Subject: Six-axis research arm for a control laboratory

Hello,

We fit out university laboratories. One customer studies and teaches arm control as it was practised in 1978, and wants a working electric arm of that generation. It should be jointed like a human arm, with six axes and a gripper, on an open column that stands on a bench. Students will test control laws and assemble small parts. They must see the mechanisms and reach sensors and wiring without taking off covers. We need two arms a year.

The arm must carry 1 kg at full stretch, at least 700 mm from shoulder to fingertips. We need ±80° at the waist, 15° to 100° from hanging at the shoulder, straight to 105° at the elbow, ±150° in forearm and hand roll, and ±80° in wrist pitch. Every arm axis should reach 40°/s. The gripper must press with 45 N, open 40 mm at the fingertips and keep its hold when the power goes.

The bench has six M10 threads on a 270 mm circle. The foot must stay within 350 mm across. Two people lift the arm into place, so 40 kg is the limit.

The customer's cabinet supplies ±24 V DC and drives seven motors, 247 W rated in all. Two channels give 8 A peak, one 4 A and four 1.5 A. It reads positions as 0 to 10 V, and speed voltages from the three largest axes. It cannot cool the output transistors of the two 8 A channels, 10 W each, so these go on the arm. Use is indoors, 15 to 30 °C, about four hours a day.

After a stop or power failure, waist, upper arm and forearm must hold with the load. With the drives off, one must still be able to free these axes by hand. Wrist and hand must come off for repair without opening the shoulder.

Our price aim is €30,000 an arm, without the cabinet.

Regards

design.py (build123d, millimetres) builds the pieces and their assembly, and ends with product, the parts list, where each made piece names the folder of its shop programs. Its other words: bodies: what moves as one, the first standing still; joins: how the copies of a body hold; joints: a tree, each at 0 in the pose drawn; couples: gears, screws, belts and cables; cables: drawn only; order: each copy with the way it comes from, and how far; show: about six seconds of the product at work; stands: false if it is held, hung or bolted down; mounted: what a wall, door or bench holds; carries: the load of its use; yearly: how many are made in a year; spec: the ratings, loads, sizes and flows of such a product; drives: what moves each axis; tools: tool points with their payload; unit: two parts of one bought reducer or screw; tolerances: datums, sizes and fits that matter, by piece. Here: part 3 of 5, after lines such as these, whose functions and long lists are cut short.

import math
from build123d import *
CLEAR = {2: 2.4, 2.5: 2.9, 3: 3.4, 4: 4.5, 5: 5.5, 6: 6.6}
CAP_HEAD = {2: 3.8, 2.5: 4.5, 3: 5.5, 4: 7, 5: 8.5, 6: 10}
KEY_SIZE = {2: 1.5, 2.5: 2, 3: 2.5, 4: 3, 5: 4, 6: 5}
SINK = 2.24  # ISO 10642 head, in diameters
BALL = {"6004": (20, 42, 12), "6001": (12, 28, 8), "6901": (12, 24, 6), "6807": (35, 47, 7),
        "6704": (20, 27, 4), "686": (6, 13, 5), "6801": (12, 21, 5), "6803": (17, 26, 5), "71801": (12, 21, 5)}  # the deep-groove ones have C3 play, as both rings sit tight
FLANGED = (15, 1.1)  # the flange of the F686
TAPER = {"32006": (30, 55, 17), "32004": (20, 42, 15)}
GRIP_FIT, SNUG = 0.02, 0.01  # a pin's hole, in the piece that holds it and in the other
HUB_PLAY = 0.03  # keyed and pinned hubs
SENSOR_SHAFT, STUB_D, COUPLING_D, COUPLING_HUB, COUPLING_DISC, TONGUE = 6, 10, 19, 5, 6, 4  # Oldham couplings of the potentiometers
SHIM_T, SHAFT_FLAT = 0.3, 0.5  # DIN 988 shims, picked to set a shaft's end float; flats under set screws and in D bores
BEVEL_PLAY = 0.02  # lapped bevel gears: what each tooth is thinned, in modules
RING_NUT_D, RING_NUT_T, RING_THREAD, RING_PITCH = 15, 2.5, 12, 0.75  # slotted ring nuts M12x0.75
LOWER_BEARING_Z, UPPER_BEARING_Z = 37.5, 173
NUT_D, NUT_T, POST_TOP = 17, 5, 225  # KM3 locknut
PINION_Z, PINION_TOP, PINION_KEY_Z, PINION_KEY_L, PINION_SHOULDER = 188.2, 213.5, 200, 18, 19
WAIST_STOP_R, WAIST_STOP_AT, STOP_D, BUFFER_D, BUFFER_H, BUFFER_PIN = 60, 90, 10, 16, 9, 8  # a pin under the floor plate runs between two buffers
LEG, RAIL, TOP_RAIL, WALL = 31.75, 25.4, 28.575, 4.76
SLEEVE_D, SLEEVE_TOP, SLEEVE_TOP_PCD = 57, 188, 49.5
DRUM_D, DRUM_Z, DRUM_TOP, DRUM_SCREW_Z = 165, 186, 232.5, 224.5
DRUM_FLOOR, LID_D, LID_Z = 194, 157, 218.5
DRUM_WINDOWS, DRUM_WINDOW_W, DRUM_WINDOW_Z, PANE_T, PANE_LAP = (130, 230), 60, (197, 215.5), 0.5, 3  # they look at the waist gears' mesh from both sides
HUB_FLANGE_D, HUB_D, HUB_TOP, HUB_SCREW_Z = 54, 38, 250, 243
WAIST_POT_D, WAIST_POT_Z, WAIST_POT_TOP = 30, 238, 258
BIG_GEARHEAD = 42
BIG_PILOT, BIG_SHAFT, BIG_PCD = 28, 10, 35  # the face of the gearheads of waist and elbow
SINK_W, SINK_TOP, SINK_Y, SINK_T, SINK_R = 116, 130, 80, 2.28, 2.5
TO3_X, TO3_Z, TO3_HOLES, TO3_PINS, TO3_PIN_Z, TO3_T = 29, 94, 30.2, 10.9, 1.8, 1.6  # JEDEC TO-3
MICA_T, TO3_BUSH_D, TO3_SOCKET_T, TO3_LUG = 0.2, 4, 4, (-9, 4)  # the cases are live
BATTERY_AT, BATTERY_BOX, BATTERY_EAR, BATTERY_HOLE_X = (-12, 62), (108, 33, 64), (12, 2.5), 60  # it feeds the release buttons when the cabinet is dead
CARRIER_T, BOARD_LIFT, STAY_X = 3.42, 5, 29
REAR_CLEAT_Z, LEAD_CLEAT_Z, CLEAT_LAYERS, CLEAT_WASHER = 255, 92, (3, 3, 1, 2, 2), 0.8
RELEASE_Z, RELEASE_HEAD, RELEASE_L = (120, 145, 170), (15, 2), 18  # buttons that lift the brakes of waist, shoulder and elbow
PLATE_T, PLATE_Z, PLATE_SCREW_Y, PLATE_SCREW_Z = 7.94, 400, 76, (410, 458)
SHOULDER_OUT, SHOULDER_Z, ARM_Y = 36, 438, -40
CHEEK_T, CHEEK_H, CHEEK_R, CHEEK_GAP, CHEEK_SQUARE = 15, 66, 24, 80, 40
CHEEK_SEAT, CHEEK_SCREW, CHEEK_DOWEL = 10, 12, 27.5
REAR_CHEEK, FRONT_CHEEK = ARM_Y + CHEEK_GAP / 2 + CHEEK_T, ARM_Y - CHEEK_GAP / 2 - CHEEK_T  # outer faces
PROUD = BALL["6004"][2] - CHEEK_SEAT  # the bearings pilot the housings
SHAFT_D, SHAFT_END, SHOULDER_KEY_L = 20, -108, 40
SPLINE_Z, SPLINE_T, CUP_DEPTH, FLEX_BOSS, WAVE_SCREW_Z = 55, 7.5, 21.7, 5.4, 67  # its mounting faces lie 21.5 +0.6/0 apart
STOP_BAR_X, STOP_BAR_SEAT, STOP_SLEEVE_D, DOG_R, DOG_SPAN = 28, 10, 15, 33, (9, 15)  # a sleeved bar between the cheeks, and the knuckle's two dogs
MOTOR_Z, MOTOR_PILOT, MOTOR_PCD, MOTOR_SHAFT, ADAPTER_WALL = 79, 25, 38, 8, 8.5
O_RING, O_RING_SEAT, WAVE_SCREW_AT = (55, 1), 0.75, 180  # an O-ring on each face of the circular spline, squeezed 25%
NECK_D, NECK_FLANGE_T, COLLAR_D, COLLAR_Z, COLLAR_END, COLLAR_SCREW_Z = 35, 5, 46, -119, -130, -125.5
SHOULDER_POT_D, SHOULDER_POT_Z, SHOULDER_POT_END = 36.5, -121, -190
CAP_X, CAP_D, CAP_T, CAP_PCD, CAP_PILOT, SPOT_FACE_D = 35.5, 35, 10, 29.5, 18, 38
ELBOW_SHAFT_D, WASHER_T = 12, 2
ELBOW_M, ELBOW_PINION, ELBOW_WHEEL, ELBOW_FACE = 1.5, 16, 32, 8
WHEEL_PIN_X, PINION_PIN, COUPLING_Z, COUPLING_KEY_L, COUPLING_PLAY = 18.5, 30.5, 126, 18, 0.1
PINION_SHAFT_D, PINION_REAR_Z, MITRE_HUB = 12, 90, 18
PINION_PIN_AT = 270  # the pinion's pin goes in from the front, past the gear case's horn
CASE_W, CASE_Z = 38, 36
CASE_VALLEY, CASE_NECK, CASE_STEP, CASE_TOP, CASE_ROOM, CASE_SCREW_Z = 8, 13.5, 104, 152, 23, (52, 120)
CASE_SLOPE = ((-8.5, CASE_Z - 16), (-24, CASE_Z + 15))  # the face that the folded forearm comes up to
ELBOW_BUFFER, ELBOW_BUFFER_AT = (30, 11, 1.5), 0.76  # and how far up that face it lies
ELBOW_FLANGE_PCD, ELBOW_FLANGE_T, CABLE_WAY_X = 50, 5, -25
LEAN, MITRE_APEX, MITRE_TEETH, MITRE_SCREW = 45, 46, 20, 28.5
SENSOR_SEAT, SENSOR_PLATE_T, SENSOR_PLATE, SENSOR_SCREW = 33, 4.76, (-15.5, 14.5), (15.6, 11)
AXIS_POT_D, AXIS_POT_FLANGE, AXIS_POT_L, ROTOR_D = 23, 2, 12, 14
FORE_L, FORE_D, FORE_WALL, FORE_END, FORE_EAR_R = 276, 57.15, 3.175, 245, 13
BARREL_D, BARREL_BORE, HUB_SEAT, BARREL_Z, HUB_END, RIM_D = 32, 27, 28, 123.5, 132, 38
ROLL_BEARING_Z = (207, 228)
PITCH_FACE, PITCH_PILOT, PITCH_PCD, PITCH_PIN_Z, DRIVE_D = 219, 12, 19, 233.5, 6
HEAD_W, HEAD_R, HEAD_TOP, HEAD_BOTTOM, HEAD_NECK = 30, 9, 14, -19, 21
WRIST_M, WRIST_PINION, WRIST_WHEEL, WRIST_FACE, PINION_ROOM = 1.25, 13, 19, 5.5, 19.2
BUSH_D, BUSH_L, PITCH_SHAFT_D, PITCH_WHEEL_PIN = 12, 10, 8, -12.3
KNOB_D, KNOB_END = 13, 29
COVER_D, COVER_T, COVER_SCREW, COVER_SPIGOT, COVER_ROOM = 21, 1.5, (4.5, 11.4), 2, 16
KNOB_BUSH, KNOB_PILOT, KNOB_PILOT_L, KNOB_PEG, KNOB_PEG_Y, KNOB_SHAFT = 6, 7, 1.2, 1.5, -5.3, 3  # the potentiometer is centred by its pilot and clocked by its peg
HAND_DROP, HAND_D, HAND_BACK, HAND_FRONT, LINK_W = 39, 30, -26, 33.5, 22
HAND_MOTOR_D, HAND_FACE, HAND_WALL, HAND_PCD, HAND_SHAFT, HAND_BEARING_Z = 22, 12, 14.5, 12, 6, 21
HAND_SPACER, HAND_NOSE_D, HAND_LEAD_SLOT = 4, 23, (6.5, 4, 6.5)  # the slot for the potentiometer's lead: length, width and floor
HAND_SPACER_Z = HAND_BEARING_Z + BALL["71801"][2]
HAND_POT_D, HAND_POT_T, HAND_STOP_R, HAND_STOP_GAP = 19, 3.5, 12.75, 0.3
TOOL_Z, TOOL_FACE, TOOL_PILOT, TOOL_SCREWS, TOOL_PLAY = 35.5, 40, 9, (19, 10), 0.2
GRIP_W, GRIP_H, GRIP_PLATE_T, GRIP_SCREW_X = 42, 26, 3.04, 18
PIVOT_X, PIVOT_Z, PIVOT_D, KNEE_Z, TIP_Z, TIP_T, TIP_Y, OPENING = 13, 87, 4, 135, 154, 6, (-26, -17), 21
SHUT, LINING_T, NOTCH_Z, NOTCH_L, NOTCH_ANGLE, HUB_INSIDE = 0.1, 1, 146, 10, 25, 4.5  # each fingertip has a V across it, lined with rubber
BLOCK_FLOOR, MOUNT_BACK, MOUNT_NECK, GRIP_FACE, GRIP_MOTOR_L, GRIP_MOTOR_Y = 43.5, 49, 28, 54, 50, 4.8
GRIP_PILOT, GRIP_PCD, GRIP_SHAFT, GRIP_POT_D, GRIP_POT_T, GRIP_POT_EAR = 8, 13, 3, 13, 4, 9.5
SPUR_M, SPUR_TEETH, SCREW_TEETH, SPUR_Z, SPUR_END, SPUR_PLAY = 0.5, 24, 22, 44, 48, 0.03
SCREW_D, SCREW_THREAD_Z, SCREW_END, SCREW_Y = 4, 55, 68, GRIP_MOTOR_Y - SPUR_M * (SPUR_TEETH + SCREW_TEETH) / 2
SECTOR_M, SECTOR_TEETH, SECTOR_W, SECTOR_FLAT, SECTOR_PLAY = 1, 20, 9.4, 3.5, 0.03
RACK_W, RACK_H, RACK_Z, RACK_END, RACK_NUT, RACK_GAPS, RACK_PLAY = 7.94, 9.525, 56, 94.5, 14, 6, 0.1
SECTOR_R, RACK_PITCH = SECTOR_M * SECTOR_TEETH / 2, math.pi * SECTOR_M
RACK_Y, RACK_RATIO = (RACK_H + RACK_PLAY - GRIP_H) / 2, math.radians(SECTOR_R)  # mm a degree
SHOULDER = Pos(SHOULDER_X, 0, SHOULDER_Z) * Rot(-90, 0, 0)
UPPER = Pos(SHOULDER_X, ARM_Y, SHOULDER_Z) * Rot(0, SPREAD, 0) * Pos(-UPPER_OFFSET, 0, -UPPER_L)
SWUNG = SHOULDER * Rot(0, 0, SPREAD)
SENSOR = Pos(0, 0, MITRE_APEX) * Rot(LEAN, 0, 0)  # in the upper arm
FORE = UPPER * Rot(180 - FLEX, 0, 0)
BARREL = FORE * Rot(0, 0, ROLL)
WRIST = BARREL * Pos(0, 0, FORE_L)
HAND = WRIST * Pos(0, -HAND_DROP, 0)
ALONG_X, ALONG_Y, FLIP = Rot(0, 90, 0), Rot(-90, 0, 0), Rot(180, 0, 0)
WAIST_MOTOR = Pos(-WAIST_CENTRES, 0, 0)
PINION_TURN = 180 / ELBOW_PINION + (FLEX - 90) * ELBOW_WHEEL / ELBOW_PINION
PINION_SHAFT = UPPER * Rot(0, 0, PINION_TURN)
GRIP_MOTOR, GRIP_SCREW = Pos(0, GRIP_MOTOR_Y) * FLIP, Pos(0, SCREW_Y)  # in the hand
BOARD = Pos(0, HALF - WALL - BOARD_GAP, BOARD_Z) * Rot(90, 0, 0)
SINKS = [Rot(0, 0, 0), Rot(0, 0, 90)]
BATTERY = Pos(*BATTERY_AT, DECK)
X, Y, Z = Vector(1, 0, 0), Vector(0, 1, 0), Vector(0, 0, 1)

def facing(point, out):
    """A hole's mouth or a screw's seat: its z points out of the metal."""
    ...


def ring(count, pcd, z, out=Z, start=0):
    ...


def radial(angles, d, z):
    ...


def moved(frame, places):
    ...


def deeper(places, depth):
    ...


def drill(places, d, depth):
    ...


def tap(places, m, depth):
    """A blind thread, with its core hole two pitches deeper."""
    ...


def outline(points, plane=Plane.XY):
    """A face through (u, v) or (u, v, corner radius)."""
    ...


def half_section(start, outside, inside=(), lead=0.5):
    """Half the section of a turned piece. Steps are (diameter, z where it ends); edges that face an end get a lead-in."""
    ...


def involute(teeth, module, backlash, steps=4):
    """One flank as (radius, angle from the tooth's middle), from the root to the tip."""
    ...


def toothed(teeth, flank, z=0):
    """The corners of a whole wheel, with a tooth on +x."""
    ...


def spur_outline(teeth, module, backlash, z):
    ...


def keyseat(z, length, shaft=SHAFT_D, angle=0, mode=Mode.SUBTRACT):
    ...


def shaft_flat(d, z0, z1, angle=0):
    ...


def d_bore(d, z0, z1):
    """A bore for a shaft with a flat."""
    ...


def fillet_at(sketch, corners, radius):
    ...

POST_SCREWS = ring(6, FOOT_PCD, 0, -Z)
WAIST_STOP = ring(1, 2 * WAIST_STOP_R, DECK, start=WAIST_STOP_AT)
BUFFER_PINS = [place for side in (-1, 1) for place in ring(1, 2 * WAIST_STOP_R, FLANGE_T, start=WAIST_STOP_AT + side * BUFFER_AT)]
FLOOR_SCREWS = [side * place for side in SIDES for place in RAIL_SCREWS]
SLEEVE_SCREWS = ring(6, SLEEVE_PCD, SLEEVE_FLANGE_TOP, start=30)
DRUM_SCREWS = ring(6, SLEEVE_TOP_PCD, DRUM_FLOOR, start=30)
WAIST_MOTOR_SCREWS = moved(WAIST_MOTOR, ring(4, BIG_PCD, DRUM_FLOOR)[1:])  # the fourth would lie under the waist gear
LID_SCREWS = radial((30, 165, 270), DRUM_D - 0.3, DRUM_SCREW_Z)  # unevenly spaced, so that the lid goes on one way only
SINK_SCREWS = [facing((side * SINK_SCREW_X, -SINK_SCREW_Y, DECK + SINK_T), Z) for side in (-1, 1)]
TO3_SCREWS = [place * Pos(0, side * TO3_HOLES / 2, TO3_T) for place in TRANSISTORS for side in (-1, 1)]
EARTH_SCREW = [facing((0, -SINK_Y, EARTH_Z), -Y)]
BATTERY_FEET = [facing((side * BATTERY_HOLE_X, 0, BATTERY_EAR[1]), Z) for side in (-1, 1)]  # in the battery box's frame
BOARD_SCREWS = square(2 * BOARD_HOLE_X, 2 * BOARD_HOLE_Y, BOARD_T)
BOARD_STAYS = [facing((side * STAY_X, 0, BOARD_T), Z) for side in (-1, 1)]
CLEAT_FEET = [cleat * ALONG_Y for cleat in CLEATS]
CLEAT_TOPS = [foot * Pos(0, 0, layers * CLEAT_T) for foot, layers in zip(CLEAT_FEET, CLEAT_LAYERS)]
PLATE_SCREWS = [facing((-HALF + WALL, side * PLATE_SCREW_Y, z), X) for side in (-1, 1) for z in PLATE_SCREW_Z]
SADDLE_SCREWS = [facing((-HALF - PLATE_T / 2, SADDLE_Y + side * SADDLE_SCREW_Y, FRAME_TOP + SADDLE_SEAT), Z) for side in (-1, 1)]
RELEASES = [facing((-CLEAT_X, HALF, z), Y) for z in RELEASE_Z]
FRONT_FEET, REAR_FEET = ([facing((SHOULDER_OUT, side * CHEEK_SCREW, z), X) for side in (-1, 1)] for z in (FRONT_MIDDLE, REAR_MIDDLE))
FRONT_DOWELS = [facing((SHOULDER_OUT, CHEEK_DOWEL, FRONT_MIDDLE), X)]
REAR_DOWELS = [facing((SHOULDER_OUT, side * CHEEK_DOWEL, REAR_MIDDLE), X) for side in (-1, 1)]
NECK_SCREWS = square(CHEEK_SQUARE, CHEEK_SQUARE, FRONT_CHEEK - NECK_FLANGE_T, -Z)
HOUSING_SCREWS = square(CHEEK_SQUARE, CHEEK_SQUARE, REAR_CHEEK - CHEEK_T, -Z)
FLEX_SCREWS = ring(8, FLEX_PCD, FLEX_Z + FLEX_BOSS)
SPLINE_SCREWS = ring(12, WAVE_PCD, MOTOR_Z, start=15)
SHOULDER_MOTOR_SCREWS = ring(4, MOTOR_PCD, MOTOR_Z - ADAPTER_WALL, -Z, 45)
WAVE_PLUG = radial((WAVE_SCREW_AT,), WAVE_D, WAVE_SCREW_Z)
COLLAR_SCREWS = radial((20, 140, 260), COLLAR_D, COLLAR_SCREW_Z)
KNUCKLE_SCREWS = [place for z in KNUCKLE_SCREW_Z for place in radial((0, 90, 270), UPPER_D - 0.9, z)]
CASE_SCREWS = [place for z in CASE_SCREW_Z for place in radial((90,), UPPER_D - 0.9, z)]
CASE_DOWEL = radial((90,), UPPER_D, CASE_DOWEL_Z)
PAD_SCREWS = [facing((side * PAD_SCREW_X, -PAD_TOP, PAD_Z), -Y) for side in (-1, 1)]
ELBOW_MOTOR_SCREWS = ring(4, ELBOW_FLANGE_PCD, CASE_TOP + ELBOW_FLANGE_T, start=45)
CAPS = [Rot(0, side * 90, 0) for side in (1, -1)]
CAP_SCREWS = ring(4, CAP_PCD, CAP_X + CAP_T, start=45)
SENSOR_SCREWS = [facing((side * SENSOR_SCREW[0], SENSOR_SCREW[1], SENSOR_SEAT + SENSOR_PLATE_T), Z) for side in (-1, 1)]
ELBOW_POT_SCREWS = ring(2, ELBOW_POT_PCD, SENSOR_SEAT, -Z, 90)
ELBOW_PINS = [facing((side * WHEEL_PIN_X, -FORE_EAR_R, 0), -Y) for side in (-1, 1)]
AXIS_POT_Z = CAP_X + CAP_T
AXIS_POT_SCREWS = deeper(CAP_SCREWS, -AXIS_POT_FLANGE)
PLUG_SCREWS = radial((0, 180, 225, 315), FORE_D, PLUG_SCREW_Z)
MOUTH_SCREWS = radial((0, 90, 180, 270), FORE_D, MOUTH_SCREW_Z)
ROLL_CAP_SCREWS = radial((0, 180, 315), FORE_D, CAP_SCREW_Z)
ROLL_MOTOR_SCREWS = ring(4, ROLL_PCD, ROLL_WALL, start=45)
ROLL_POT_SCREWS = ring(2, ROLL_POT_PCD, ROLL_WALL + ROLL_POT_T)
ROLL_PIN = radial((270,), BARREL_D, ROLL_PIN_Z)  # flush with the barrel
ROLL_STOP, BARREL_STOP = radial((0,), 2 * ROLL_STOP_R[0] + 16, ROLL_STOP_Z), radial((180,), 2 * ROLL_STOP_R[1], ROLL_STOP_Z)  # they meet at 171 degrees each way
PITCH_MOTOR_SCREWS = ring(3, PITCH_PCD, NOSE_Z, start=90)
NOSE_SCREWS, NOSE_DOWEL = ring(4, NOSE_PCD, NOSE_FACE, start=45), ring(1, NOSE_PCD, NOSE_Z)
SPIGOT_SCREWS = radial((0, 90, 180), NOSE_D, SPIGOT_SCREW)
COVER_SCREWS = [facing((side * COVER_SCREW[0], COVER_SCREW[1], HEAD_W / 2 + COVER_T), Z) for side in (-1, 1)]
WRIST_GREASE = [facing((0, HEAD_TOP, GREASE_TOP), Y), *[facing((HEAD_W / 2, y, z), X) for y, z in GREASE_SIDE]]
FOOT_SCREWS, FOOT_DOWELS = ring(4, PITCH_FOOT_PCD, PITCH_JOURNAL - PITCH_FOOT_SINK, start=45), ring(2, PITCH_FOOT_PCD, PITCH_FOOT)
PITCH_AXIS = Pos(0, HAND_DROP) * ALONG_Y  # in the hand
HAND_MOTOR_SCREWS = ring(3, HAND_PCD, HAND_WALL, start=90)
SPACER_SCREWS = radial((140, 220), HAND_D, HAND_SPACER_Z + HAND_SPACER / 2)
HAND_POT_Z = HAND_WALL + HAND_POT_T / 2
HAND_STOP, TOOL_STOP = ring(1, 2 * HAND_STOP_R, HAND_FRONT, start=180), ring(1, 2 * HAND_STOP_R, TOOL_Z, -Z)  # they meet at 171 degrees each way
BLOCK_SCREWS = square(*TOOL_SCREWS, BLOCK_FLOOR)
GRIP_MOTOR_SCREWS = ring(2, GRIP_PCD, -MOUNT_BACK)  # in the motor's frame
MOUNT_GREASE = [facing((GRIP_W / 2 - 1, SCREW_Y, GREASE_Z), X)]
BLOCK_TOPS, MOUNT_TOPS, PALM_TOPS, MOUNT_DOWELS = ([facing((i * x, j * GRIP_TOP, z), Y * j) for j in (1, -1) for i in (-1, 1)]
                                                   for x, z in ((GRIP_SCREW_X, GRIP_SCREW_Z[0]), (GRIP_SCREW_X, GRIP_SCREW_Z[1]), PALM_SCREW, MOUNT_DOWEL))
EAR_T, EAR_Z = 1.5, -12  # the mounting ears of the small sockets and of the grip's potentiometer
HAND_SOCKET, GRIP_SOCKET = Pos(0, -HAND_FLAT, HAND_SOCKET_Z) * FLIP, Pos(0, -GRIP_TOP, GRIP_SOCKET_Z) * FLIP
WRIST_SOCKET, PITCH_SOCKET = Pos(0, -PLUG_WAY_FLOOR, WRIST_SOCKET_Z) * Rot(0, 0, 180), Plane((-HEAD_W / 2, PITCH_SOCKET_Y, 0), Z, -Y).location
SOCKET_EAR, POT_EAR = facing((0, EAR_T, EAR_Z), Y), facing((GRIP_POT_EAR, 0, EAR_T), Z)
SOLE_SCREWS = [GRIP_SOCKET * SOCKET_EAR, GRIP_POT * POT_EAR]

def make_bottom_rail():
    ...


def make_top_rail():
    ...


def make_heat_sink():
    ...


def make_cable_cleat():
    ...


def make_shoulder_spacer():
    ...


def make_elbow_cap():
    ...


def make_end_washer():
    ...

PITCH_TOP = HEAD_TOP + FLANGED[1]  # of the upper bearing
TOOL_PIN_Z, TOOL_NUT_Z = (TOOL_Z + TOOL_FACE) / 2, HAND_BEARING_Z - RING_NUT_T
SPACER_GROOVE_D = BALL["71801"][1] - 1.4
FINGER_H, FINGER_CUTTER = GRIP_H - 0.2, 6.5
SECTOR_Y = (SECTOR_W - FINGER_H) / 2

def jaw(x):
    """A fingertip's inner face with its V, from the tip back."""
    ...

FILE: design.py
def finger_plan(side):
    r, face = GRIP_W / 2 - PIVOT_X, jaw(SHUT + LINING_T)
    knee, crook, inside = (SHUT + TIP_T, KNEE_Z + 1), (PIVOT_X + 1, PIVOT_Z + 10), PIVOT_X - HUB_INSIDE
    with BuildSketch(mode=Mode.PRIVATE) as plan:
        with BuildLine():
            hub = CenterArc((PIVOT_X, PIVOT_Z), r, 270, 90)
            Polyline(hub @ 1, (PIVOT_X + r, PIVOT_Z + 8), knee, (SHUT + TIP_T, TIP_Z), *face, crook, (inside, PIVOT_Z + 4), (inside, PIVOT_Z - 1.5), hub @ 0)
        make_face()
        fillet_at(plan, [crook, face[2]], FINGER_CUTTER)  # the cutter's radius
        fillet_at(plan, [knee], 8)
    return Plane.XZ * (plan.sketch_local if side > 0 else plan.sketch_local.mirror(Plane.YZ))


def finger_side():
    h, (low, high) = FINGER_H / 2, TIP_Y
    return outline([(h, PIVOT_Z - 12), (h, PIVOT_Z + 9), (high, KNEE_Z, 8), (high, TIP_Z + 4), (low, TIP_Z + 4), (low, KNEE_Z - 3), (-h, PIVOT_Z + 11, 8), (-h, PIVOT_Z - 12)], Plane.YZ)


def finger_pocket():
    top, end = SECTOR_Y + SECTOR_W / 2 + 0.05, PIVOT_Z + SECTOR_R + 4.5
    return outline([(-GRIP_H, PIVOT_Z - 20), (top, PIVOT_Z - 20), (top, end, 3.5), (-GRIP_H, end)], Plane.YZ)


def make_right_finger():
    with BuildPart() as p:
        extrude(finger_plan(1), GRIP_W, both=True)
        extrude(finger_side(), GRIP_W, both=True, mode=Mode.INTERSECT)
        extrude(finger_pocket(), PIVOT_X + SECTOR_FLAT, dir=X, mode=Mode.SUBTRACT)  # its floor keys the sector
        drill([facing((PIVOT_X, FINGER_H / 2, PIVOT_Z), Y)], PIVOT_D - GRIP_FIT, FINGER_H)
    return p.part


def make_left_finger():
    with BuildPart() as p:
        add(make_right_finger())
        mirror(about=Plane.YZ, mode=Mode.REPLACE)
    return p.part


SECTOR_TURN = 180 / SECTOR_TEETH  # a gap looks at the rack when the fingers are shut


def make_finger_sector():
    with BuildPart() as p:
        extrude(spur_outline(SECTOR_TEETH, SECTOR_M, SECTOR_PLAY, -SECTOR_W / 2), SECTOR_W, dir=Z)
        Hole(PIVOT_D / 2 + 0.01)
        with Locations(Rot(0, 0, -SECTOR_TURN) * Pos(SECTOR_FLAT, 0, 0)):
            Box(20, 30, 20, align=(Align.MIN, Align.CENTER, Align.CENTER), mode=Mode.SUBTRACT)
    return p.part


RACK_LINE = PIVOT_X - SECTOR_R
RACK_GAP_Z = [PIVOT_Z + (k - (RACK_GAPS - 1) / 2) * RACK_PITCH for k in range(RACK_GAPS)]


def make_grip_rack():
    half, slope, deep = RACK_PITCH / 4 + SECTOR_PLAY / 2, math.tan(math.radians(20)), 1.25 * SECTOR_M
    flank = [(RACK_LINE + h, half + h * slope) for h in (-deep, SECTOR_M)]
    with BuildPart() as p:
        with Locations((0, RACK_Y, RACK_Z)):
            Box(RACK_W, RACK_H, RACK_END - RACK_Z, align=(Align.CENTER, Align.CENTER, Align.MIN))
        for side in (-1, 1):
            for z in RACK_GAP_Z:
                gap = outline([(side * x, z + w) for x, w in flank] + [(side * x, z - w) for x, w in flank[::-1]], Plane.XZ)
                extrude(gap, GRIP_H, both=True, mode=Mode.SUBTRACT)
        tap([GRIP_SCREW * facing((0, 0, RACK_Z), -Z)], SCREW_D, RACK_NUT)
    return p.part


def make_grip_screw():
    """Its toothed head bears on the thrust bearing as the fingers shut, and its pip on the block as they open."""
    start, tip = BLOCK_FLOOR + 0.1, SPUR_M * (SCREW_TEETH + 2)
    with BuildPart() as p:
        revolve(half_section(start, [(3, SPUR_Z), (tip + 4, SPUR_END), (SCREW_D, SCREW_END)], lead=0.4), Axis.Z)
        extrude(spur_outline(SCREW_TEETH, SPUR_M, SPUR_PLAY, start), SCREW_END - start, dir=Z, mode=Mode.INTERSECT)
    return p.part


# ================================================================ bought parts
def round_part(start, outside, inside=(), lead=0.3, holes=()):
    """A bought body of revolution; each group of holes is (places, diameter, depth)."""
    with BuildPart() as p:
        revolve(half_section(start, outside, inside, lead), Axis.Z)
        for group in holes:
            drill(*group)
    return p.part


def make_fastener(name):
    standard, size = name.split()[:2]
    m, length = ([float(v) for v in size.lstrip("M").split("x")] + [0])[:2]
    if standard in ("ISO2338", "ISO8734"):
        return round_part(0, [(m, length)], lead=m / 10)
    r, key = m / 2, KEY_SIZE[m]
    with BuildPart() as p:
        if standard == "ISO4032":
            with BuildSketch():
                RegularPolygon(CAP_HEAD[m] / 2, 6, major_radius=False)
                Circle(r, mode=Mode.SUBTRACT)
            extrude(amount=0.8 * m)
        else:
            head, top, key = {
                "ISO4762": ([(r, 0), (CAP_HEAD[m] / 2, 0), (CAP_HEAD[m] / 2, 0.9 * m), (CAP_HEAD[m] / 2 - 0.1 * m, m)], m, key),
                "ISO7380": ([(r, 0), (0.95 * m, 0), (0.95 * m, 0.08 * m), (0.75 * m, 0.35 * m), (0.42 * m, 0.55 * m)], 0.55 * m, 0.65 * m),
                "ISO10642": ([(r, -(SINK - 1) * r), (SINK * r, 0)], 0, 0.65 * m),
                "ISO4026": ([(r, 0)], 0, 0.5 * m)}[standard]
            revolve(outline([(0, -length), (0.76 * r, -length), (r, 0.24 * r - length), *head, (0, top)], Plane.XZ), Axis.Z)
            with BuildSketch(Plane.XY.offset(top)):
                RegularPolygon(key / 2, 6, major_radius=False)
            extrude(amount=-0.44 * m, mode=Mode.SUBTRACT)
    return p.part


def make_ball_rings(number):
    bore, outside, width = BALL[number]
    race = bore + 0.32 * (outside - bore)
    rim = [(outside, width - FLANGED[1]), (FLANGED[0], width)] if number == "686" else [(outside, width)]
    return round_part(0, [(race, width)], [(bore, width)]), round_part(0, rim, [(race + 0.4, width)])


def make_washer(bore, outside, thickness):
    return round_part(0, [(outside, thickness)], [(bore, thickness)], lead=0)


def make_taper_rings(number):
    """Cone with its rollers, and cup; the cone's back is at z = 0."""
    bore, outside, width = TAPER[number]
    wide, narrow, c = outside / 2 - 2, outside / 2 - 5.5, 0.6
    sections = ([(bore / 2 + c, 0), (wide - 4, 0), (wide - 4, 2.5), (wide - 0.2, 2.5), (narrow - 0.2, width - 1), (bore / 2, width - 1), (bore / 2, c)],
                [(wide, 2.5), (outside / 2, 2.5), (outside / 2, width - c), (outside / 2 - c, width), (narrow, width), (narrow, width - 1)])
    rings = []
    for points in sections:
        with BuildPart() as p:
            revolve(outline(points, Plane.XZ), Axis.Z)
        rings.append(p.part)
    return rings


def make_key(length, shaft=SHAFT_D):
    with BuildPart() as p:
        keyseat(0, length, shaft, mode=Mode.ADD)
    return p.part


def make_locknut():
    with BuildPart() as p:
        revolve(half_section(0, [(28, NUT_T)], [(NUT_D, NUT_T)]), Axis.Z)
        with PolarLocations(14, 4):
            Box(4, 4, 2 * NUT_T, mode=Mode.SUBTRACT)
    return p.part


def make_ring_nut():
    with BuildPart() as p:
        revolve(half_section(0, [(RING_NUT_D, RING_NUT_T)], [(RING_THREAD, RING_NUT_T)], lead=0.2), Axis.Z)
        with Locations((0, 0, RING_NUT_T)):
            Box(2 * RING_NUT_D, 1.6, 1.6, mode=Mode.SUBTRACT)
    return p.part


def make_o_ring():
    with BuildPart() as p:
        Torus(sum(O_RING) / 2, O_RING[1] / 2)
    return p.part


def make_lip_seal(shaft, seat, width):
    """Its lip is at z = 0, and its hollow side looks at the grease."""
    return round_part(0, [(seat + 0.2, width)], [(shaft - 0.6, 2), (seat - 4, width)])


RELEASE_LUG_Y, RELEASE_LUG_L = 2.5, 4


def make_release_switch():
    """Its button lies sunk in the head, so that nothing presses it by chance."""
    with BuildPart() as p:
        revolve(half_section(-RELEASE_L, [(RING_THREAD - 2, -10), (RING_THREAD, 0), RELEASE_HEAD], [(0, -4), (9.2, RELEASE_HEAD[1])], lead=0.3), Axis.Z)
        with Locations(*[(0, side * RELEASE_LUG_Y, -RELEASE_L) for side in (-1, 1)]):
            Box(2.8, 0.5, RELEASE_LUG_L, align=(Align.CENTER, Align.CENTER, Align.MAX))
    return p.part


def make_circlip():
    with BuildPart() as p:
        revolve(half_section(0, [(25, 1.2)], [(19, 1.2)], lead=0), Axis.Z)
        Box(20, 2, 4, align=(Align.MIN, Align.CENTER, Align.CENTER), mode=Mode.SUBTRACT)
    return p.part


def make_bevel(module, teeth, cone, face, bore, hub, holes=(), turn=0, flats=None, flat=None):
    """A straight bevel gear with its apex at the origin and a tooth at the angle turn; hub: steps as for half_section; flats: across a square bore; flat: of a D bore."""
    angle = math.radians(cone)
    sine, cosine = math.sin(angle), math.cos(angle)
    reach = module * teeth / 2 / sine
    back = reach * math.tan(angle)
    flank = [(math.tan(angle + math.atan((r - back) / reach)), a / cosine) for r, a in involute(teeth / cosine, module, BEVEL_PLAY * module, 3)]
    heel = [(reach * sine + h * cosine, reach * cosine - h * sine) for h in (1.1 * module, -1.6 * module)]
    toe = [(r * (1 - face / reach), z * (1 - face / reach)) for r, z in heel]
    near, far = toe[0][1] - 0.2, heel[1][1] + 0.2
    steps = [(d / 2, z) for (d, z1), z0 in zip(hub, [heel[1][1]] + [z for _, z in hub]) for z in (z0, z1)]
    with BuildPart() as p:
        add(Solid.make_loft([Wire.make_polygon(toothed(teeth, [(r * z, a) for r, a in flank], z)) for z in (near, far)], ruled=True).rotate(Axis.Z, turn))
        revolve(outline([(0, toe[1][1]), toe[1], toe[0], *heel, (0, heel[1][1])], Plane.XZ), Axis.Z, mode=Mode.INTERSECT)
        revolve(outline([(0, heel[1][1]), *steps, (0, hub[-1][1])], Plane.XZ), Axis.Z)
        with BuildSketch():
            Circle(bore / 2)
            if flats:
                Rectangle(flats, flats, mode=Mode.INTERSECT)
            if flat:
                with Locations((flat, 0)):
                    Rectangle(bore, bore, align=(Align.MIN, Align.CENTER), mode=Mode.SUBTRACT)
        extrude(amount=hub[-1][1], mode=Mode.SUBTRACT)
        for group in holes:
            drill(*group)
    return p.part


COUPLING_SCREWS = [radial((0,), d + 8, z) for d, z in ((STUB_D, -COUPLING_HUB / 2), (SENSOR_SHAFT, COUPLING_DISC + COUPLING_HUB / 2))]


def make_coupling_disc():
    """The half of an Oldham coupling that sits on a joint's shaft, which ends at z = 0: a hub and the slotted disc."""
    with BuildPart() as p:
        revolve(half_section(-COUPLING_HUB, [(COUPLING_D, COUPLING_DISC)], [(STUB_D, 0), (0, COUPLING_DISC)], lead=0.3), Axis.Z)
        with Locations((0, 0, COUPLING_DISC)):
            Box(2 * COUPLING_D, TONGUE, COUPLING_DISC, mode=Mode.SUBTRACT)
        drill(deeper(COUPLING_SCREWS[0], -1), 3, COUPLING_D / 2)
    return p.part


def make_coupling_hub():
    """The potentiometer's half, whose tongue plugs into the disc."""
    with BuildPart() as p:
        with BuildSketch(Plane.XY.offset(COUPLING_DISC)):
            Circle(COUPLING_D / 2 - 0.5)
            Rectangle(COUPLING_D, TONGUE, mode=Mode.INTERSECT)
        extrude(amount=0.2 - COUPLING_DISC / 2)
        revolve(half_section(COUPLING_DISC, [(COUPLING_D, COUPLING_DISC + COUPLING_HUB)], [(SENSOR_SHAFT, COUPLING_DISC + COUPLING_HUB)], lead=0.3), Axis.Z)
        drill(deeper(COUPLING_SCREWS[1], -3), 3, COUPLING_D / 2)
    return p.part


def make_flat_shaft(start, steps, flat, angle, holes=()):
    """A motor's or a potentiometer's shaft with a flat between two heights."""
    with BuildPart() as p:
        add(round_part(start, steps, holes=holes))
        shaft_flat(steps[0][0], *flat, angle)
    return p.part


def make_keyed_shaft(start, steps, z, length):
    with BuildPart() as p:
        add(round_part(start, steps))
        keyseat(z, length, BIG_SHAFT)
    return p.part


def make_pot_rotor(d, shaft, z0, z1):
    with BuildPart() as p:
        add(round_part(z0, [(d, z1)]))
        d_bore(shaft, z0, z1)
    return p.part


def make_grip_pinion():
    with BuildPart() as p:
        extrude(spur_outline(SPUR_TEETH, SPUR_M, SPUR_PLAY, -SPUR_END), SPUR_END - SPUR_Z, dir=Z)
        d_bore(GRIP_SHAFT + HUB_PLAY, -SPUR_END, -SPUR_Z)
    return p.part


def make_grip_pot():
    with BuildPart() as p:
        with BuildSketch():
            SlotCenterPoint((GRIP_POT_EAR / 2, 0), (GRIP_POT_EAR, 0), 5)
        extrude(amount=EAR_T)
        add(round_part(0, [(GRIP_POT_D, GRIP_POT_T)]))
        drill([Pos(0, 0, GRIP_POT_T)], 2 * PIVOT_D + 0.4, GRIP_POT_T)
        drill([POT_EAR], CLEAR[2], EAR_T)
    return p.part


def make_lining():
    """The rubber on the right fingertip, about its own middle."""
    back, face = jaw(SHUT + LINING_T), jaw(SHUT)
    with BuildPart() as p:
        with BuildSketch(Plane.XZ) as section:
            Polygon(*face, *back[::-1], align=None)
            fillet_at(section, [back[2], face[2]], FINGER_CUTTER)
        extrude(amount=(TIP_Y[1] - TIP_Y[0]) / 2, both=True)
    return p.part


def make_elbow_buffer():
    with BuildPart() as p:
        Box(*ELBOW_BUFFER, align=(Align.CENTER, Align.CENTER, Align.MIN))
    return p.part


def make_drum_pane():
    """It is bent round the drum and glued over a window, which looks along +x here."""
    low, high = DRUM_WINDOW_Z
    with BuildPart() as p:
        revolve(half_section(low - PANE_LAP, [(DRUM_D + 2 * PANE_T, high + PANE_LAP)], [(DRUM_D, high + PANE_LAP)], lead=0), Axis.Z)
        with Locations((0, 0, (low + high) / 2)):
            Box(DRUM_D, DRUM_WINDOW_W + 2 * PANE_LAP, DRUM_D, align=(Align.MIN, Align.CENTER, Align.CENTER), mode=Mode.INTERSECT)
    return p.part


def make_battery_box():
    """It stands on the floor plate on two ears, and its lid looks out of the column's open rear."""
    ear, thickness = BATTERY_EAR
    with BuildPart() as p:
        Box(*BATTERY_BOX, align=(Align.CENTER, Align.CENTER, Align.MIN))
        Box(BATTERY_BOX[0] + 2 * ear, ear, thickness, align=(Align.CENTER, Align.CENTER, Align.MIN))
        drill(BATTERY_FEET, CLEAR[4], thickness)
    return p.part


def make_lead_socket(width, height=5):
    """A small socket that lies on y = 0, with its mouth at z = 0 and a mounting ear behind it."""
    with BuildPart() as p:
        Box(width, height, -EAR_Z - 3, align=(Align.CENTER, Align.MIN, Align.MAX))
        Box(6, EAR_T, 3 - EAR_Z, align=(Align.CENTER, Align.MIN, Align.MAX))
        with Locations((0, height / 2)):
            Box(width - 3, height - 2, 8, mode=Mode.SUBTRACT)
        drill([SOCKET_EAR], CLEAR[2], EAR_T)
    return p.part


def make_lead_plug(width, height=5, length=8):
    with BuildPart() as p:
        with BuildSketch():
            RectangleRounded(width, height - 0.4, 1.5)
        extrude(amount=length)
        Box(width - 3, height - 2, 4, align=(Align.CENTER, Align.CENTER, Align.MAX))
    return p.part

def make_shoulder_pot():
    with BuildPart() as p:
        revolve(half_section(SHOULDER_POT_END, [(SHOULDER_POT_D, SHOULDER_POT_Z)], [(SHOULDER_POT_D - 4, SHOULDER_POT_END + 0.8), (0, SHOULDER_POT_Z - 20), (SENSOR_SHAFT + 0.2, SHOULDER_POT_Z)]), Axis.Z)
        for z in (-164, -152):  # the slots of its adjusting rings
            with Locations(Rot(0, 0, -65) * Pos(SHOULDER_POT_D / 2, 0, z)):
                Box(6, SHOULDER_POT_D, 2.5, mode=Mode.SUBTRACT)
    return p.part


def to3_outline(rim=0):
    with BuildSketch(mode=Mode.PRIVATE) as plan:
        Circle(13 + rim)
        with GridLocations(0, TO3_HOLES, 1, 2):
            Circle(4.6 + rim)
        make_hull()
    return plan.sketch_local


def make_mica_washer():
    with BuildPart() as p:
        extrude(to3_outline(0.5), MICA_T, dir=-Z)
        drill([Pos(0, side * TO3_HOLES / 2) for side in (-1, 1)], TO3_BUSH_D, MICA_T)
        drill([Pos(side * TO3_PINS / 2, TO3_PIN_Z) for side in (-1, 1)], 1.6, MICA_T)
    return p.part


def make_transistor():
    with BuildPart() as p:
        extrude(to3_outline(), TO3_T, dir=Z)
        revolve(half_section(TO3_T, [(20, TO3_T + 6.5)], lead=0), Axis.Z)
        fillet(p.edges().sort_by(Axis.Z)[-1], 1.5)
        drill([Pos(0, side * TO3_HOLES / 2, TO3_T) for side in (-1, 1)], TO3_BUSH_D, TO3_T)
        with Locations((0, TO3_PIN_Z, 0)):
            with GridLocations(TO3_PINS, 0, 2, 1):
                Cylinder(0.5, 11, align=(Align.CENTER, Align.CENTER, Align.MAX))
    return p.part


def make_transistor_socket():
    """It lies behind the heat sink: its bosses keep the screws off the sink, its nuts take the collector's current, and its lug the lead."""
    back = -MICA_T - SINK_T
    bosses = [Pos(0, side * TO3_HOLES / 2) for side in (-1, 1)]
    with BuildPart() as p:
        extrude(Pos(0, 0, back) * to3_outline(), TO3_SOCKET_T, dir=-Z)
        with Locations(*bosses):
            Cylinder(TO3_BUSH_D / 2 - 0.05, -back, align=(Align.CENTER, Align.CENTER, Align.MAX))
        with Locations((0, TO3_LUG[0], back - TO3_SOCKET_T)):
            Box(3, 1, TO3_LUG[1], align=(Align.CENTER, Align.CENTER, Align.MAX))
        drill(bosses, 3, TO3_SOCKET_T - back)
        drill([Pos(side * TO3_PINS / 2, TO3_PIN_Z) for side in (-1, 1)], 1, TO3_SOCKET_T - back)
    return p.part


def make_elbow_motor():
    with BuildPart() as p:
        with BuildSketch(Plane.XY.offset(CASE_TOP)):
            RectangleRounded(44, 44, 4)
        extrude(amount=ELBOW_FLANGE_T)
        revolve(half_section(CASE_TOP - 2, [(BIG_PILOT, CASE_TOP), (BIG_GEARHEAD, CASE_TOP + 52), (38, ELBOW_TAIL)]), Axis.Z)
        drill([facing((0, 0, CASE_TOP - 2), -Z)], BIG_SHAFT + 0.2, 22)
        drill([facing((0, 0, CASE_TOP + 20), Z)], 20.2, 8.1)  # its planet carrier
        drill(ELBOW_MOTOR_SCREWS, CLEAR[4], ELBOW_FLANGE_T)
    return p.part


def make_pitch_pot():
    with BuildPart() as p:
        add(round_part(KNOB_NOSE, [(KNOB_BUSH, KNOB_FACE - KNOB_PILOT_L), (KNOB_PILOT, KNOB_FACE), (KNOB_D, KNOB_END)], [(KNOB_SHAFT + 0.2, KNOB_END)]))
        with Locations((0, KNOB_PEG_Y, KNOB_FACE)):
            Cylinder(KNOB_PEG / 2, KNOB_PILOT_L, align=(Align.CENTER, Align.CENTER, Align.MAX))
    return p.part


def make_hand_output():
    """The pin's hole is long, so that the flange neither pushes nor pulls on the gearhead."""
    with BuildPart() as p:
        add(make_flat_shaft(HAND_FACE - 11.8, [(HAND_SHAFT, TOOL_FACE + 2)], (HAND_WALL, TOOL_FACE + 2), 0))
        with BuildSketch(Plane.XZ):
            with Locations((0, TOOL_PIN_Z)):
                SlotOverall(2.5 + 2 * TOOL_PLAY, 2.5, rotation=90)
        extrude(amount=HAND_SHAFT, both=True, mode=Mode.SUBTRACT)
    return p.part


def make_pot_nut():
    with BuildPart() as p:
        with BuildSketch():
            RegularPolygon(5, 6, major_radius=False)
            Circle(KNOB_BUSH / 2, mode=Mode.SUBTRACT)
        extrude(amount=3)
    return p.part


def gearmotor(face, steps, pilot, shaft, screws, m, depth):
    """A gearmotor's case behind its face, with the tapped holes of that face; steps run from its tail."""
    nose = [(pilot, face + 2)] if pilot else []
    end = face + 2 * bool(pilot)
    return round_part(steps[0], steps[1:] + nose, [(0, face - 12), (shaft + 0.2, end)], holes=[(on_face(screws, face), m, depth)])


def on_face(screws, z):
    """The same pattern, on the face that the screws go into."""
    return [place * Pos(0, 0, -abs(place.position.Z - z)) for place in screws]


def output_shaft(start, end, d, pin_z, pin, angle=0):
    return round_part(start, [(d, end)], holes=[(radial((angle,), d, pin_z), pin, d)])


WAIST_TAIL, SHOULDER_TAIL, ELBOW_TAIL = 82, MOTOR_Z + 83, 255
WAIST_FACE_SCREWS = ring(4, BIG_PCD, DRUM_FLOOR)
COUPLINGS = [Pos(0, 0, POST_TOP), SWUNG * Pos(0, 0, SHAFT_END) * FLIP]
KNOB_FACE, KNOB_NOSE = HEAD_W / 2 + COVER_T, HEAD_W / 2 - 3.2
ELBOW_CONE = math.degrees(math.atan2(ELBOW_PINION, ELBOW_WHEEL))
WRIST_CONE = math.degrees(math.atan2(WRIST_PINION, WRIST_WHEEL))
POT_SEAT = SENSOR_SEAT + SENSOR_PLATE_T
WAVE_SCREW = radial((WAVE_SCREW_AT,), 20, WAVE_SCREW_Z)
MITRE_SCREWS = [radial((270,), d, MITRE_SCREW) for d in (MITRE_HUB, 12)]
DRIVE_MITRE = PINION_SHAFT * Pos(0, 0, MITRE_APEX)
SENSOR_MITRE = UPPER * SENSOR * Rot(0, 0, 180 / MITRE_TEETH - PINION_TURN)
SLOPE_FOOT, SLOPE_TOP = (Vector(0, y, z) for y, z in CASE_SLOPE)
BUFFER_SEAT = UPPER * Plane(SLOPE_FOOT + (SLOPE_TOP - SLOPE_FOOT) * ELBOW_BUFFER_AT, X, X.cross(SLOPE_TOP - SLOPE_FOOT)).location
AXIS_POT, AXIS_ROTOR = UPPER * CAPS[1], FORE * CAPS[1]
CONNECTOR = FORE * WRIST_SOCKET
HAND_WAYS, GRIP_WAYS = 12, 8  # the widths of their connectors
PLUGS = [Pos(255, 262, 16) * Rot(0, 0, 180) * ALONG_X, Pos(262, 165, 19) * Rot(0, 0, 165) * ALONG_X]

# ================================================================ fasteners: name, standard part, places, body
# Every screw and nut is set with medium-strength threadlocker; those of the strain wave set are of class 12.9. Pins that carry a drive's torque are hardened (ISO 8734).
FASTENERS = {
    "Post screw": ("ISO10642 M6x20", POST_SCREWS, "base"),
    "Buffer pin": ("ISO8734 8x20", deeper(BUFFER_PINS, 20 - BUFFER_H), "base"),
    "Waist stop pin": ("ISO8734 10x16", deeper(WAIST_STOP, 16), "column"),
    "Floor screw": ("ISO10642 M4x12", FLOOR_SCREWS, "column"),
    "Sleeve screw": ("ISO4762 M6x16", SLEEVE_SCREWS, "column"),
    "Drum screw": ("ISO4762 M4x12", DRUM_SCREWS, "column"),
    "Waist motor screw": ("ISO4762 M4x16", WAIST_MOTOR_SCREWS, "column"),
    "Waist coupling screw": ("ISO4026 M3x4", [COUPLINGS[0] * deeper(screw, SHAFT_FLAT)[0] for screw in COUPLING_SCREWS], "base"),
    "Shoulder coupling screw": ("ISO4026 M3x4", [COUPLINGS[1] * deeper(screw, SHAFT_FLAT)[0] for screw in COUPLING_SCREWS], "upper arm"),
    "Lid screw": ("ISO10642 M4x10", LID_SCREWS, "column"),
    "Hub set screw": ("ISO4026 M4x8", radial((20, 200), WAIST_POT_D + 16, HUB_SCREW_Z), "column"),
    "Heat sink screw": ("ISO4762 M4x8", [sink * place for sink in SINKS for place in SINK_SCREWS], "column"),
    "Battery screw": ("ISO4762 M4x8", moved(BATTERY, BATTERY_FEET), "column"),
    "Transistor screw": ("ISO7380 M3x8", [sink * place for sink in SINKS for place in TO3_SCREWS], "column"),
    "Earth screw": ("ISO7380 M4x8", [sink * EARTH_SCREW[0] for sink in SINKS], "column"),
    "Earth nut": ("ISO4032 M4", [sink * deeper(EARTH_SCREW, SINK_T)[0] * FLIP for sink in SINKS], "column"),
    "Board screw": ("ISO4762 M3x14", moved(BOARD, BOARD_SCREWS), "column"),
    "Stay screw": ("ISO4762 M3x10", moved(BOARD, BOARD_STAYS), "column"),
    "Cleat screw": ("ISO4762 M4x25", deeper(CLEAT_TOPS[:2], -CLEAT_WASHER), "column"),
    "Rear cleat screw": ("ISO7380 M4x12", deeper(CLEAT_TOPS[2:3], -CLEAT_WASHER), "column"),
    "Lead cleat screw": ("ISO4762 M4x25", [deeper(CLEAT_FEET, WALL)[3] * FLIP], "column"),  # driven from behind the post: a heat sink stands in front
    "Lead cleat nut": ("ISO4032 M4", deeper(CLEAT_TOPS[3:4], -CLEAT_WASHER), "column"),
    "Top cleat screw": ("ISO4762 M4x20", deeper(CLEAT_TOPS[4:], -CLEAT_WASHER), "column"),
    "Saddle screw": ("ISO7380 M3x10", SADDLE_SCREWS, "column"),
    "Plate screw": ("ISO4762 M6x12", PLATE_SCREWS, "column"),
    "Rear cheek screw": ("ISO10642 M6x20", moved(SHOULDER, deeper(REAR_FEET, -PLATE_T)), "column"),
    "Rear cheek dowel": ("ISO2338 4x16", moved(SHOULDER, deeper(REAR_DOWELS, 8.5)), "column"),
    "Front cheek screw": ("ISO4762 M6x20", moved(SHOULDER, deeper(FRONT_FEET, -PLATE_T - WALL)), "column"),
    "Front cheek dowel": ("ISO2338 4x16", moved(SHOULDER, deeper(FRONT_DOWELS, 8.5)), "column"),
    "Stop bar": ("ISO8734 10x100", [SHOULDER * facing((STOP_BAR_X, 0, ARM_Y + CHEEK_GAP / 2 + STOP_BAR_SEAT), -Z)], "column"),
    "Housing screw": ("ISO10642 M5x25", moved(SHOULDER, HOUSING_SCREWS), "column"),
    "Flexspline screw": ("ISO4762 M5x12", moved(SWUNG, FLEX_SCREWS), "upper arm"),
    "Spline screw": ("ISO4762 M3x35", moved(SHOULDER, SPLINE_SCREWS), "column"),
    "Shoulder motor screw": ("ISO10642 M4x16", moved(SHOULDER, SHOULDER_MOTOR_SCREWS), "column"),
    "Wave generator set screw": ("ISO4026 M3x6", moved(SHOULDER, deeper(WAVE_SCREW, SHAFT_FLAT)), "shoulder rotor"),
    "Grease plug": ("ISO7380 M5x6", moved(SHOULDER, WAVE_PLUG), "column"),
    "Neck screw": ("ISO4762 M5x16", moved(SHOULDER, NECK_SCREWS), "column"),
    "Collar set screw": ("ISO4026 M3x5", moved(SHOULDER, deeper(COLLAR_SCREWS, (COLLAR_D - SHOULDER_POT_D) / 2 - 5)), "column"),
    "Knuckle screw": ("ISO10642 M5x16", moved(UPPER, KNUCKLE_SCREWS), "upper arm"),
    "Gear case screw": ("ISO10642 M5x16", moved(UPPER, CASE_SCREWS), "upper arm"),
    "Gear case dowel": ("ISO8734 5x16", moved(UPPER, deeper(CASE_DOWEL, 14)), "upper arm"),  # it stands 2 proud, to be drawn
    "Pad screw": ("ISO4762 M4x25", moved(UPPER, PAD_SCREWS), "upper arm"),
    "Elbow motor screw": ("ISO4762 M4x12", moved(UPPER, ELBOW_MOTOR_SCREWS), "upper arm"),
    "Elbow cap screw": ("ISO4762 M3x14", moved(UPPER * CAPS[0], CAP_SCREWS), "upper arm"),
    "Axis pot screw": ("ISO4762 M3x16", moved(AXIS_POT, AXIS_POT_SCREWS), "upper arm"),
    "Sensor plate screw": ("ISO4762 M3x10", moved(UPPER * SENSOR, SENSOR_SCREWS), "upper arm"),
    "Elbow pot screw": ("ISO10642 M2.5x10", moved(UPPER * SENSOR, ELBOW_POT_SCREWS), "upper arm"),
    "Elbow pinion pin": ("ISO8734 3x18", moved(PINION_SHAFT, deeper(radial((PINION_PIN_AT,), 18, PINION_PIN), 18)), "elbow pinion"),
    "Drive mitre set screw": ("ISO4026 M3x3", moved(DRIVE_MITRE, deeper(MITRE_SCREWS[0], SHAFT_FLAT)), "elbow pinion"),
    "Sensor mitre set screw": ("ISO4026 M3x3", moved(SENSOR_MITRE, deeper(MITRE_SCREWS[1], SHAFT_FLAT)), "elbow sensor"),
    "Elbow pin": ("ISO8734 4x24", moved(FORE, deeper(ELBOW_PINS, FORE_EAR_R + 12)), "forearm"),
    "Elbow shaft screw": ("ISO4762 M5x10", [FORE * CAPS[0] * Pos(0, 0, CAP_X + CAP_T + WASHER_T)], "forearm"),
    "Axis rotor screw": ("ISO4762 M5x20", [AXIS_ROTOR * Pos(0, 0, AXIS_POT_Z + AXIS_POT_L)], "forearm"),
    "Plug screw": ("ISO7380 M4x12", moved(FORE, PLUG_SCREWS), "forearm"),
    "Wrist socket screw": ("ISO4762 M2x4", [CONNECTOR * SOCKET_EAR], "forearm"),
    "Mouth screw": ("ISO7380 M2.5x5", moved(FORE, MOUTH_SCREWS), "forearm"),
    "Cartridge screw": ("ISO7380 M3x10", moved(FORE, ROLL_CAP_SCREWS), "forearm"),
    "Roll motor screw": ("ISO10642 M2.5x10", moved(FORE, ROLL_MOTOR_SCREWS), "forearm"),
    "Roll pot screw": ("ISO4762 M2x10", moved(FORE, ROLL_POT_SCREWS), "forearm"),
    "Roll stop pin": ("ISO8734 3x8", moved(FORE, deeper(ROLL_STOP, 8)), "forearm"),
    "Barrel stop pin": ("ISO8734 2.5x12", moved(BARREL, deeper(BARREL_STOP, 12)), "wrist"),
    "Roll pin": ("ISO8734 3x32", moved(BARREL, deeper(ROLL_PIN, BARREL_D)), "wrist"),
    "Pitch motor screw": ("ISO10642 M2.5x16", moved(BARREL, PITCH_MOTOR_SCREWS), "wrist"),
    "Nose screw": ("ISO4762 M3x14", moved(BARREL, NOSE_SCREWS), "wrist"),
    "Nose dowel": ("ISO2338 3x10", moved(BARREL, deeper(NOSE_DOWEL, 5)), "wrist"),
    "Spigot screw": ("ISO4762 M2x6", moved(WRIST, SPIGOT_SCREWS), "wrist"),
    "Wrist cover screw": ("ISO4762 M2x5", moved(WRIST, COVER_SCREWS), "wrist"),
    "Pitch socket screw": ("ISO4762 M2x4", [WRIST * PITCH_SOCKET * SOCKET_EAR], "wrist"),
    "Wrist grease screw": ("ISO7380 M3x4", moved(WRIST, WRIST_GREASE), "wrist"),
    "Pitch coupling pin": ("ISO8734 2.5x10", moved(BARREL, deeper(radial((0,), 10, PITCH_PIN_Z), 10)), "pitch pinion"),
    "Pitch wheel pin": ("ISO8734 2.5x16", [WRIST * facing((-8, PITCH_WHEEL_PIN, 0), X)], "hand"),
    "Pitch foot screw": ("ISO4762 M2.5x10", moved(HAND * PITCH_AXIS, FOOT_SCREWS), "hand"),
    "Pitch foot dowel": ("ISO8734 3x10", moved(HAND * PITCH_AXIS, deeper(FOOT_DOWELS, 4.5)), "hand"),
    "Pitch shaft screw": ("ISO7380 M3x6", [WRIST * facing((0, PITCH_TOP + 0.5, 0), Y)], "hand"),
    "Hand motor screw": ("ISO10642 M2x6", moved(HAND, HAND_MOTOR_SCREWS), "hand"),
    "Hand pot set screw": ("ISO4026 M2.5x5", moved(HAND, radial((180,), HAND_POT_D + 10, HAND_POT_Z)), "hand"),
    "Spacer set screw": ("ISO4026 M2x5", moved(HAND, deeper(SPACER_SCREWS, (HAND_D - SPACER_GROOVE_D) / 2 - 5)), "hand"),
    "Hand socket screw": ("ISO4762 M2x4", [HAND * HAND_SOCKET * SOCKET_EAR], "hand"),
    "Hand stop pin": ("ISO8734 2x6", moved(HAND, deeper(HAND_STOP, 6 - TOOL_Z + HAND_FRONT + HAND_STOP_GAP)), "hand"),
    "Tool stop pin": ("ISO8734 2x6", moved(HAND, deeper(TOOL_STOP, 6 - TOOL_Z + HAND_FRONT + HAND_STOP_GAP)), "gripper"),
    "Tool flange pin": ("ISO8734 2.5x20", moved(HAND, deeper(radial((270,), HAND_D, TOOL_PIN_Z), 22)), "gripper"),
    "Gripper screw": ("ISO10642 M3x8", moved(HAND, BLOCK_SCREWS), "gripper"),
    "Grip motor screw": ("ISO10642 M2x8", moved(HAND * GRIP_MOTOR, GRIP_MOTOR_SCREWS), "gripper"),
    "Grip grease screw": ("ISO7380 M3x4", moved(HAND, MOUNT_GREASE), "gripper"),
    "Upper mount dowel": ("ISO2338 3x16", moved(HAND, deeper(MOUNT_DOWELS[:2], GRIP_PLATE_T + 6)), "gripper"),
    "Lower mount dowel": ("ISO2338 3x10", moved(HAND, deeper(MOUNT_DOWELS[2:], GRIP_PLATE_T + 6)), "gripper"),
    "Ear screw": ("ISO4762 M2x4", moved(HAND, SOLE_SCREWS), "gripper"),
    "Block screw": ("ISO7380 M2.5x8", moved(HAND, BLOCK_TOPS), "gripper"),
    "Mount screw": ("ISO7380 M2.5x8", moved(HAND, MOUNT_TOPS), "gripper"),
    "Palm screw": ("ISO4762 M2x6", moved(HAND, PALM_TOPS), "gripper"),
    "Right finger pin": ("ISO2338 4x35", [HAND * facing((PIVOT_X, -17.5, PIVOT_Z), Y)], "right finger"),
    "Left finger pin": ("ISO2338 4x40", [HAND * facing((-PIVOT_X, -22.5, PIVOT_Z), Y)], "left finger"),
}


def fasteners(name):
    part = make_fastener(FASTENERS[name][0])
    return [place * part for place in FASTENERS[name][1]]


ELBOW_WHEEL_AT = FORE * ALONG_X
PITCH_WHEEL_AT = WRIST * Rot(90, 0, 0)
SECTORS = [HAND * Pos(side * PIVOT_X, SECTOR_Y, PIVOT_Z) * Rot(0, 90 - side * 90, 0) * ALONG_Y * Rot(0, 0, SECTOR_TURN) for side in (1, -1)]
SHOULDER_BEARINGS = [SHOULDER * Pos(0, 0, z) for z in (REAR_CHEEK - CHEEK_SEAT, FRONT_CHEEK - PROUD)]
ELBOW_BEARINGS = [UPPER * cap * Pos(0, 0, CAP_X + CAP_T - BALL["6901"][2]) for cap in CAPS]
ROLL_BEARINGS = [FORE * Pos(0, 0, z) for z in ROLL_BEARING_Z]
HAND_BEARINGS = [HAND * Pos(0, 0, z) for z in (HAND_BEARING_Z, HAND_SPACER_Z + HAND_SPACER)]
RING_NUTS = [*[place * FLIP for place in deeper(RELEASES, WALL)], HAND * Pos(0, 0, HAND_BEARING_Z) * FLIP]
LOWER_TAPER, UPPER_TAPER = Pos(0, 0, LOWER_BEARING_Z), Pos(0, 0, SLEEVE_TOP) * FLIP
PINION_BEARING, PINION_REAR_BEARING = (UPPER * Pos(0, 0, z) for z in (CASE_Z, PINION_REAR_Z))
WAIST_BEARINGS = [WAIST_MOTOR * Pos(0, 0, z) for z in (PINION_Z, LID_Z - SHIM_T)]
LOW_PITCH_BEARING, TOP_PITCH_BEARING = (WRIST * Pos(0, y, 0) * ALONG_Y for y in (HEAD_BOTTOM, PITCH_TOP - BALL["686"][2]))

if __name__ == "__main__":
    rings = {number: make_ball_rings(number) for number in BALL} | {number: make_taper_rings(number) for number in TAPER}
    bottom_rail, top_rail, heat_sink, cleat, transistor, pane = make_bottom_rail(), make_top_rail(), make_heat_sink(), make_cable_cleat(), make_transistor(), make_drum_pane()
    spacer, elbow_cap, end_washer, sector, lining = make_shoulder_spacer(), make_elbow_cap(), make_end_washer(), make_finger_sector(), make_lining()
    coupling_disc, coupling_hub, mica, cleat_washer = make_coupling_disc(), make_coupling_hub(), make_mica_washer(), make_washer(4.3, 9, CLEAT_WASHER)
    to3_socket, board_spacer, buffer = make_transistor_socket(), round_part(-BOARD_LIFT, [(6, 0)], [(3.2, 0)]), round_part(0, [(BUFFER_D, BUFFER_H)], [(BUFFER_PIN - 0.2, BUFFER_H)])
    stop_sleeve = round_part(1 - CHEEK_GAP / 2, [(STOP_SLEEVE_D, CHEEK_GAP / 2 - 1)], [(STOP_D - 0.2, CHEEK_GAP / 2 - 1)])
    release_switch, release_button, ring_nut, o_ring = make_release_switch(), round_part(-4, [(9, 1.5)]), make_ring_nut(), make_o_ring()
    signal_plug, power_plug = (round_part(0, [(d - 18, 14), (d - 6, 44), (d, 60)], [(0, 50), (d - 8, 60)], lead=1) for d in (32, 38))
    waist_motor = gearmotor(DRUM_Z, [WAIST_TAIL, (40, DRUM_Z - 52), (BIG_GEARHEAD, DRUM_Z)], BIG_PILOT, BIG_SHAFT + 2, WAIST_FACE_SCREWS, 4, 10)
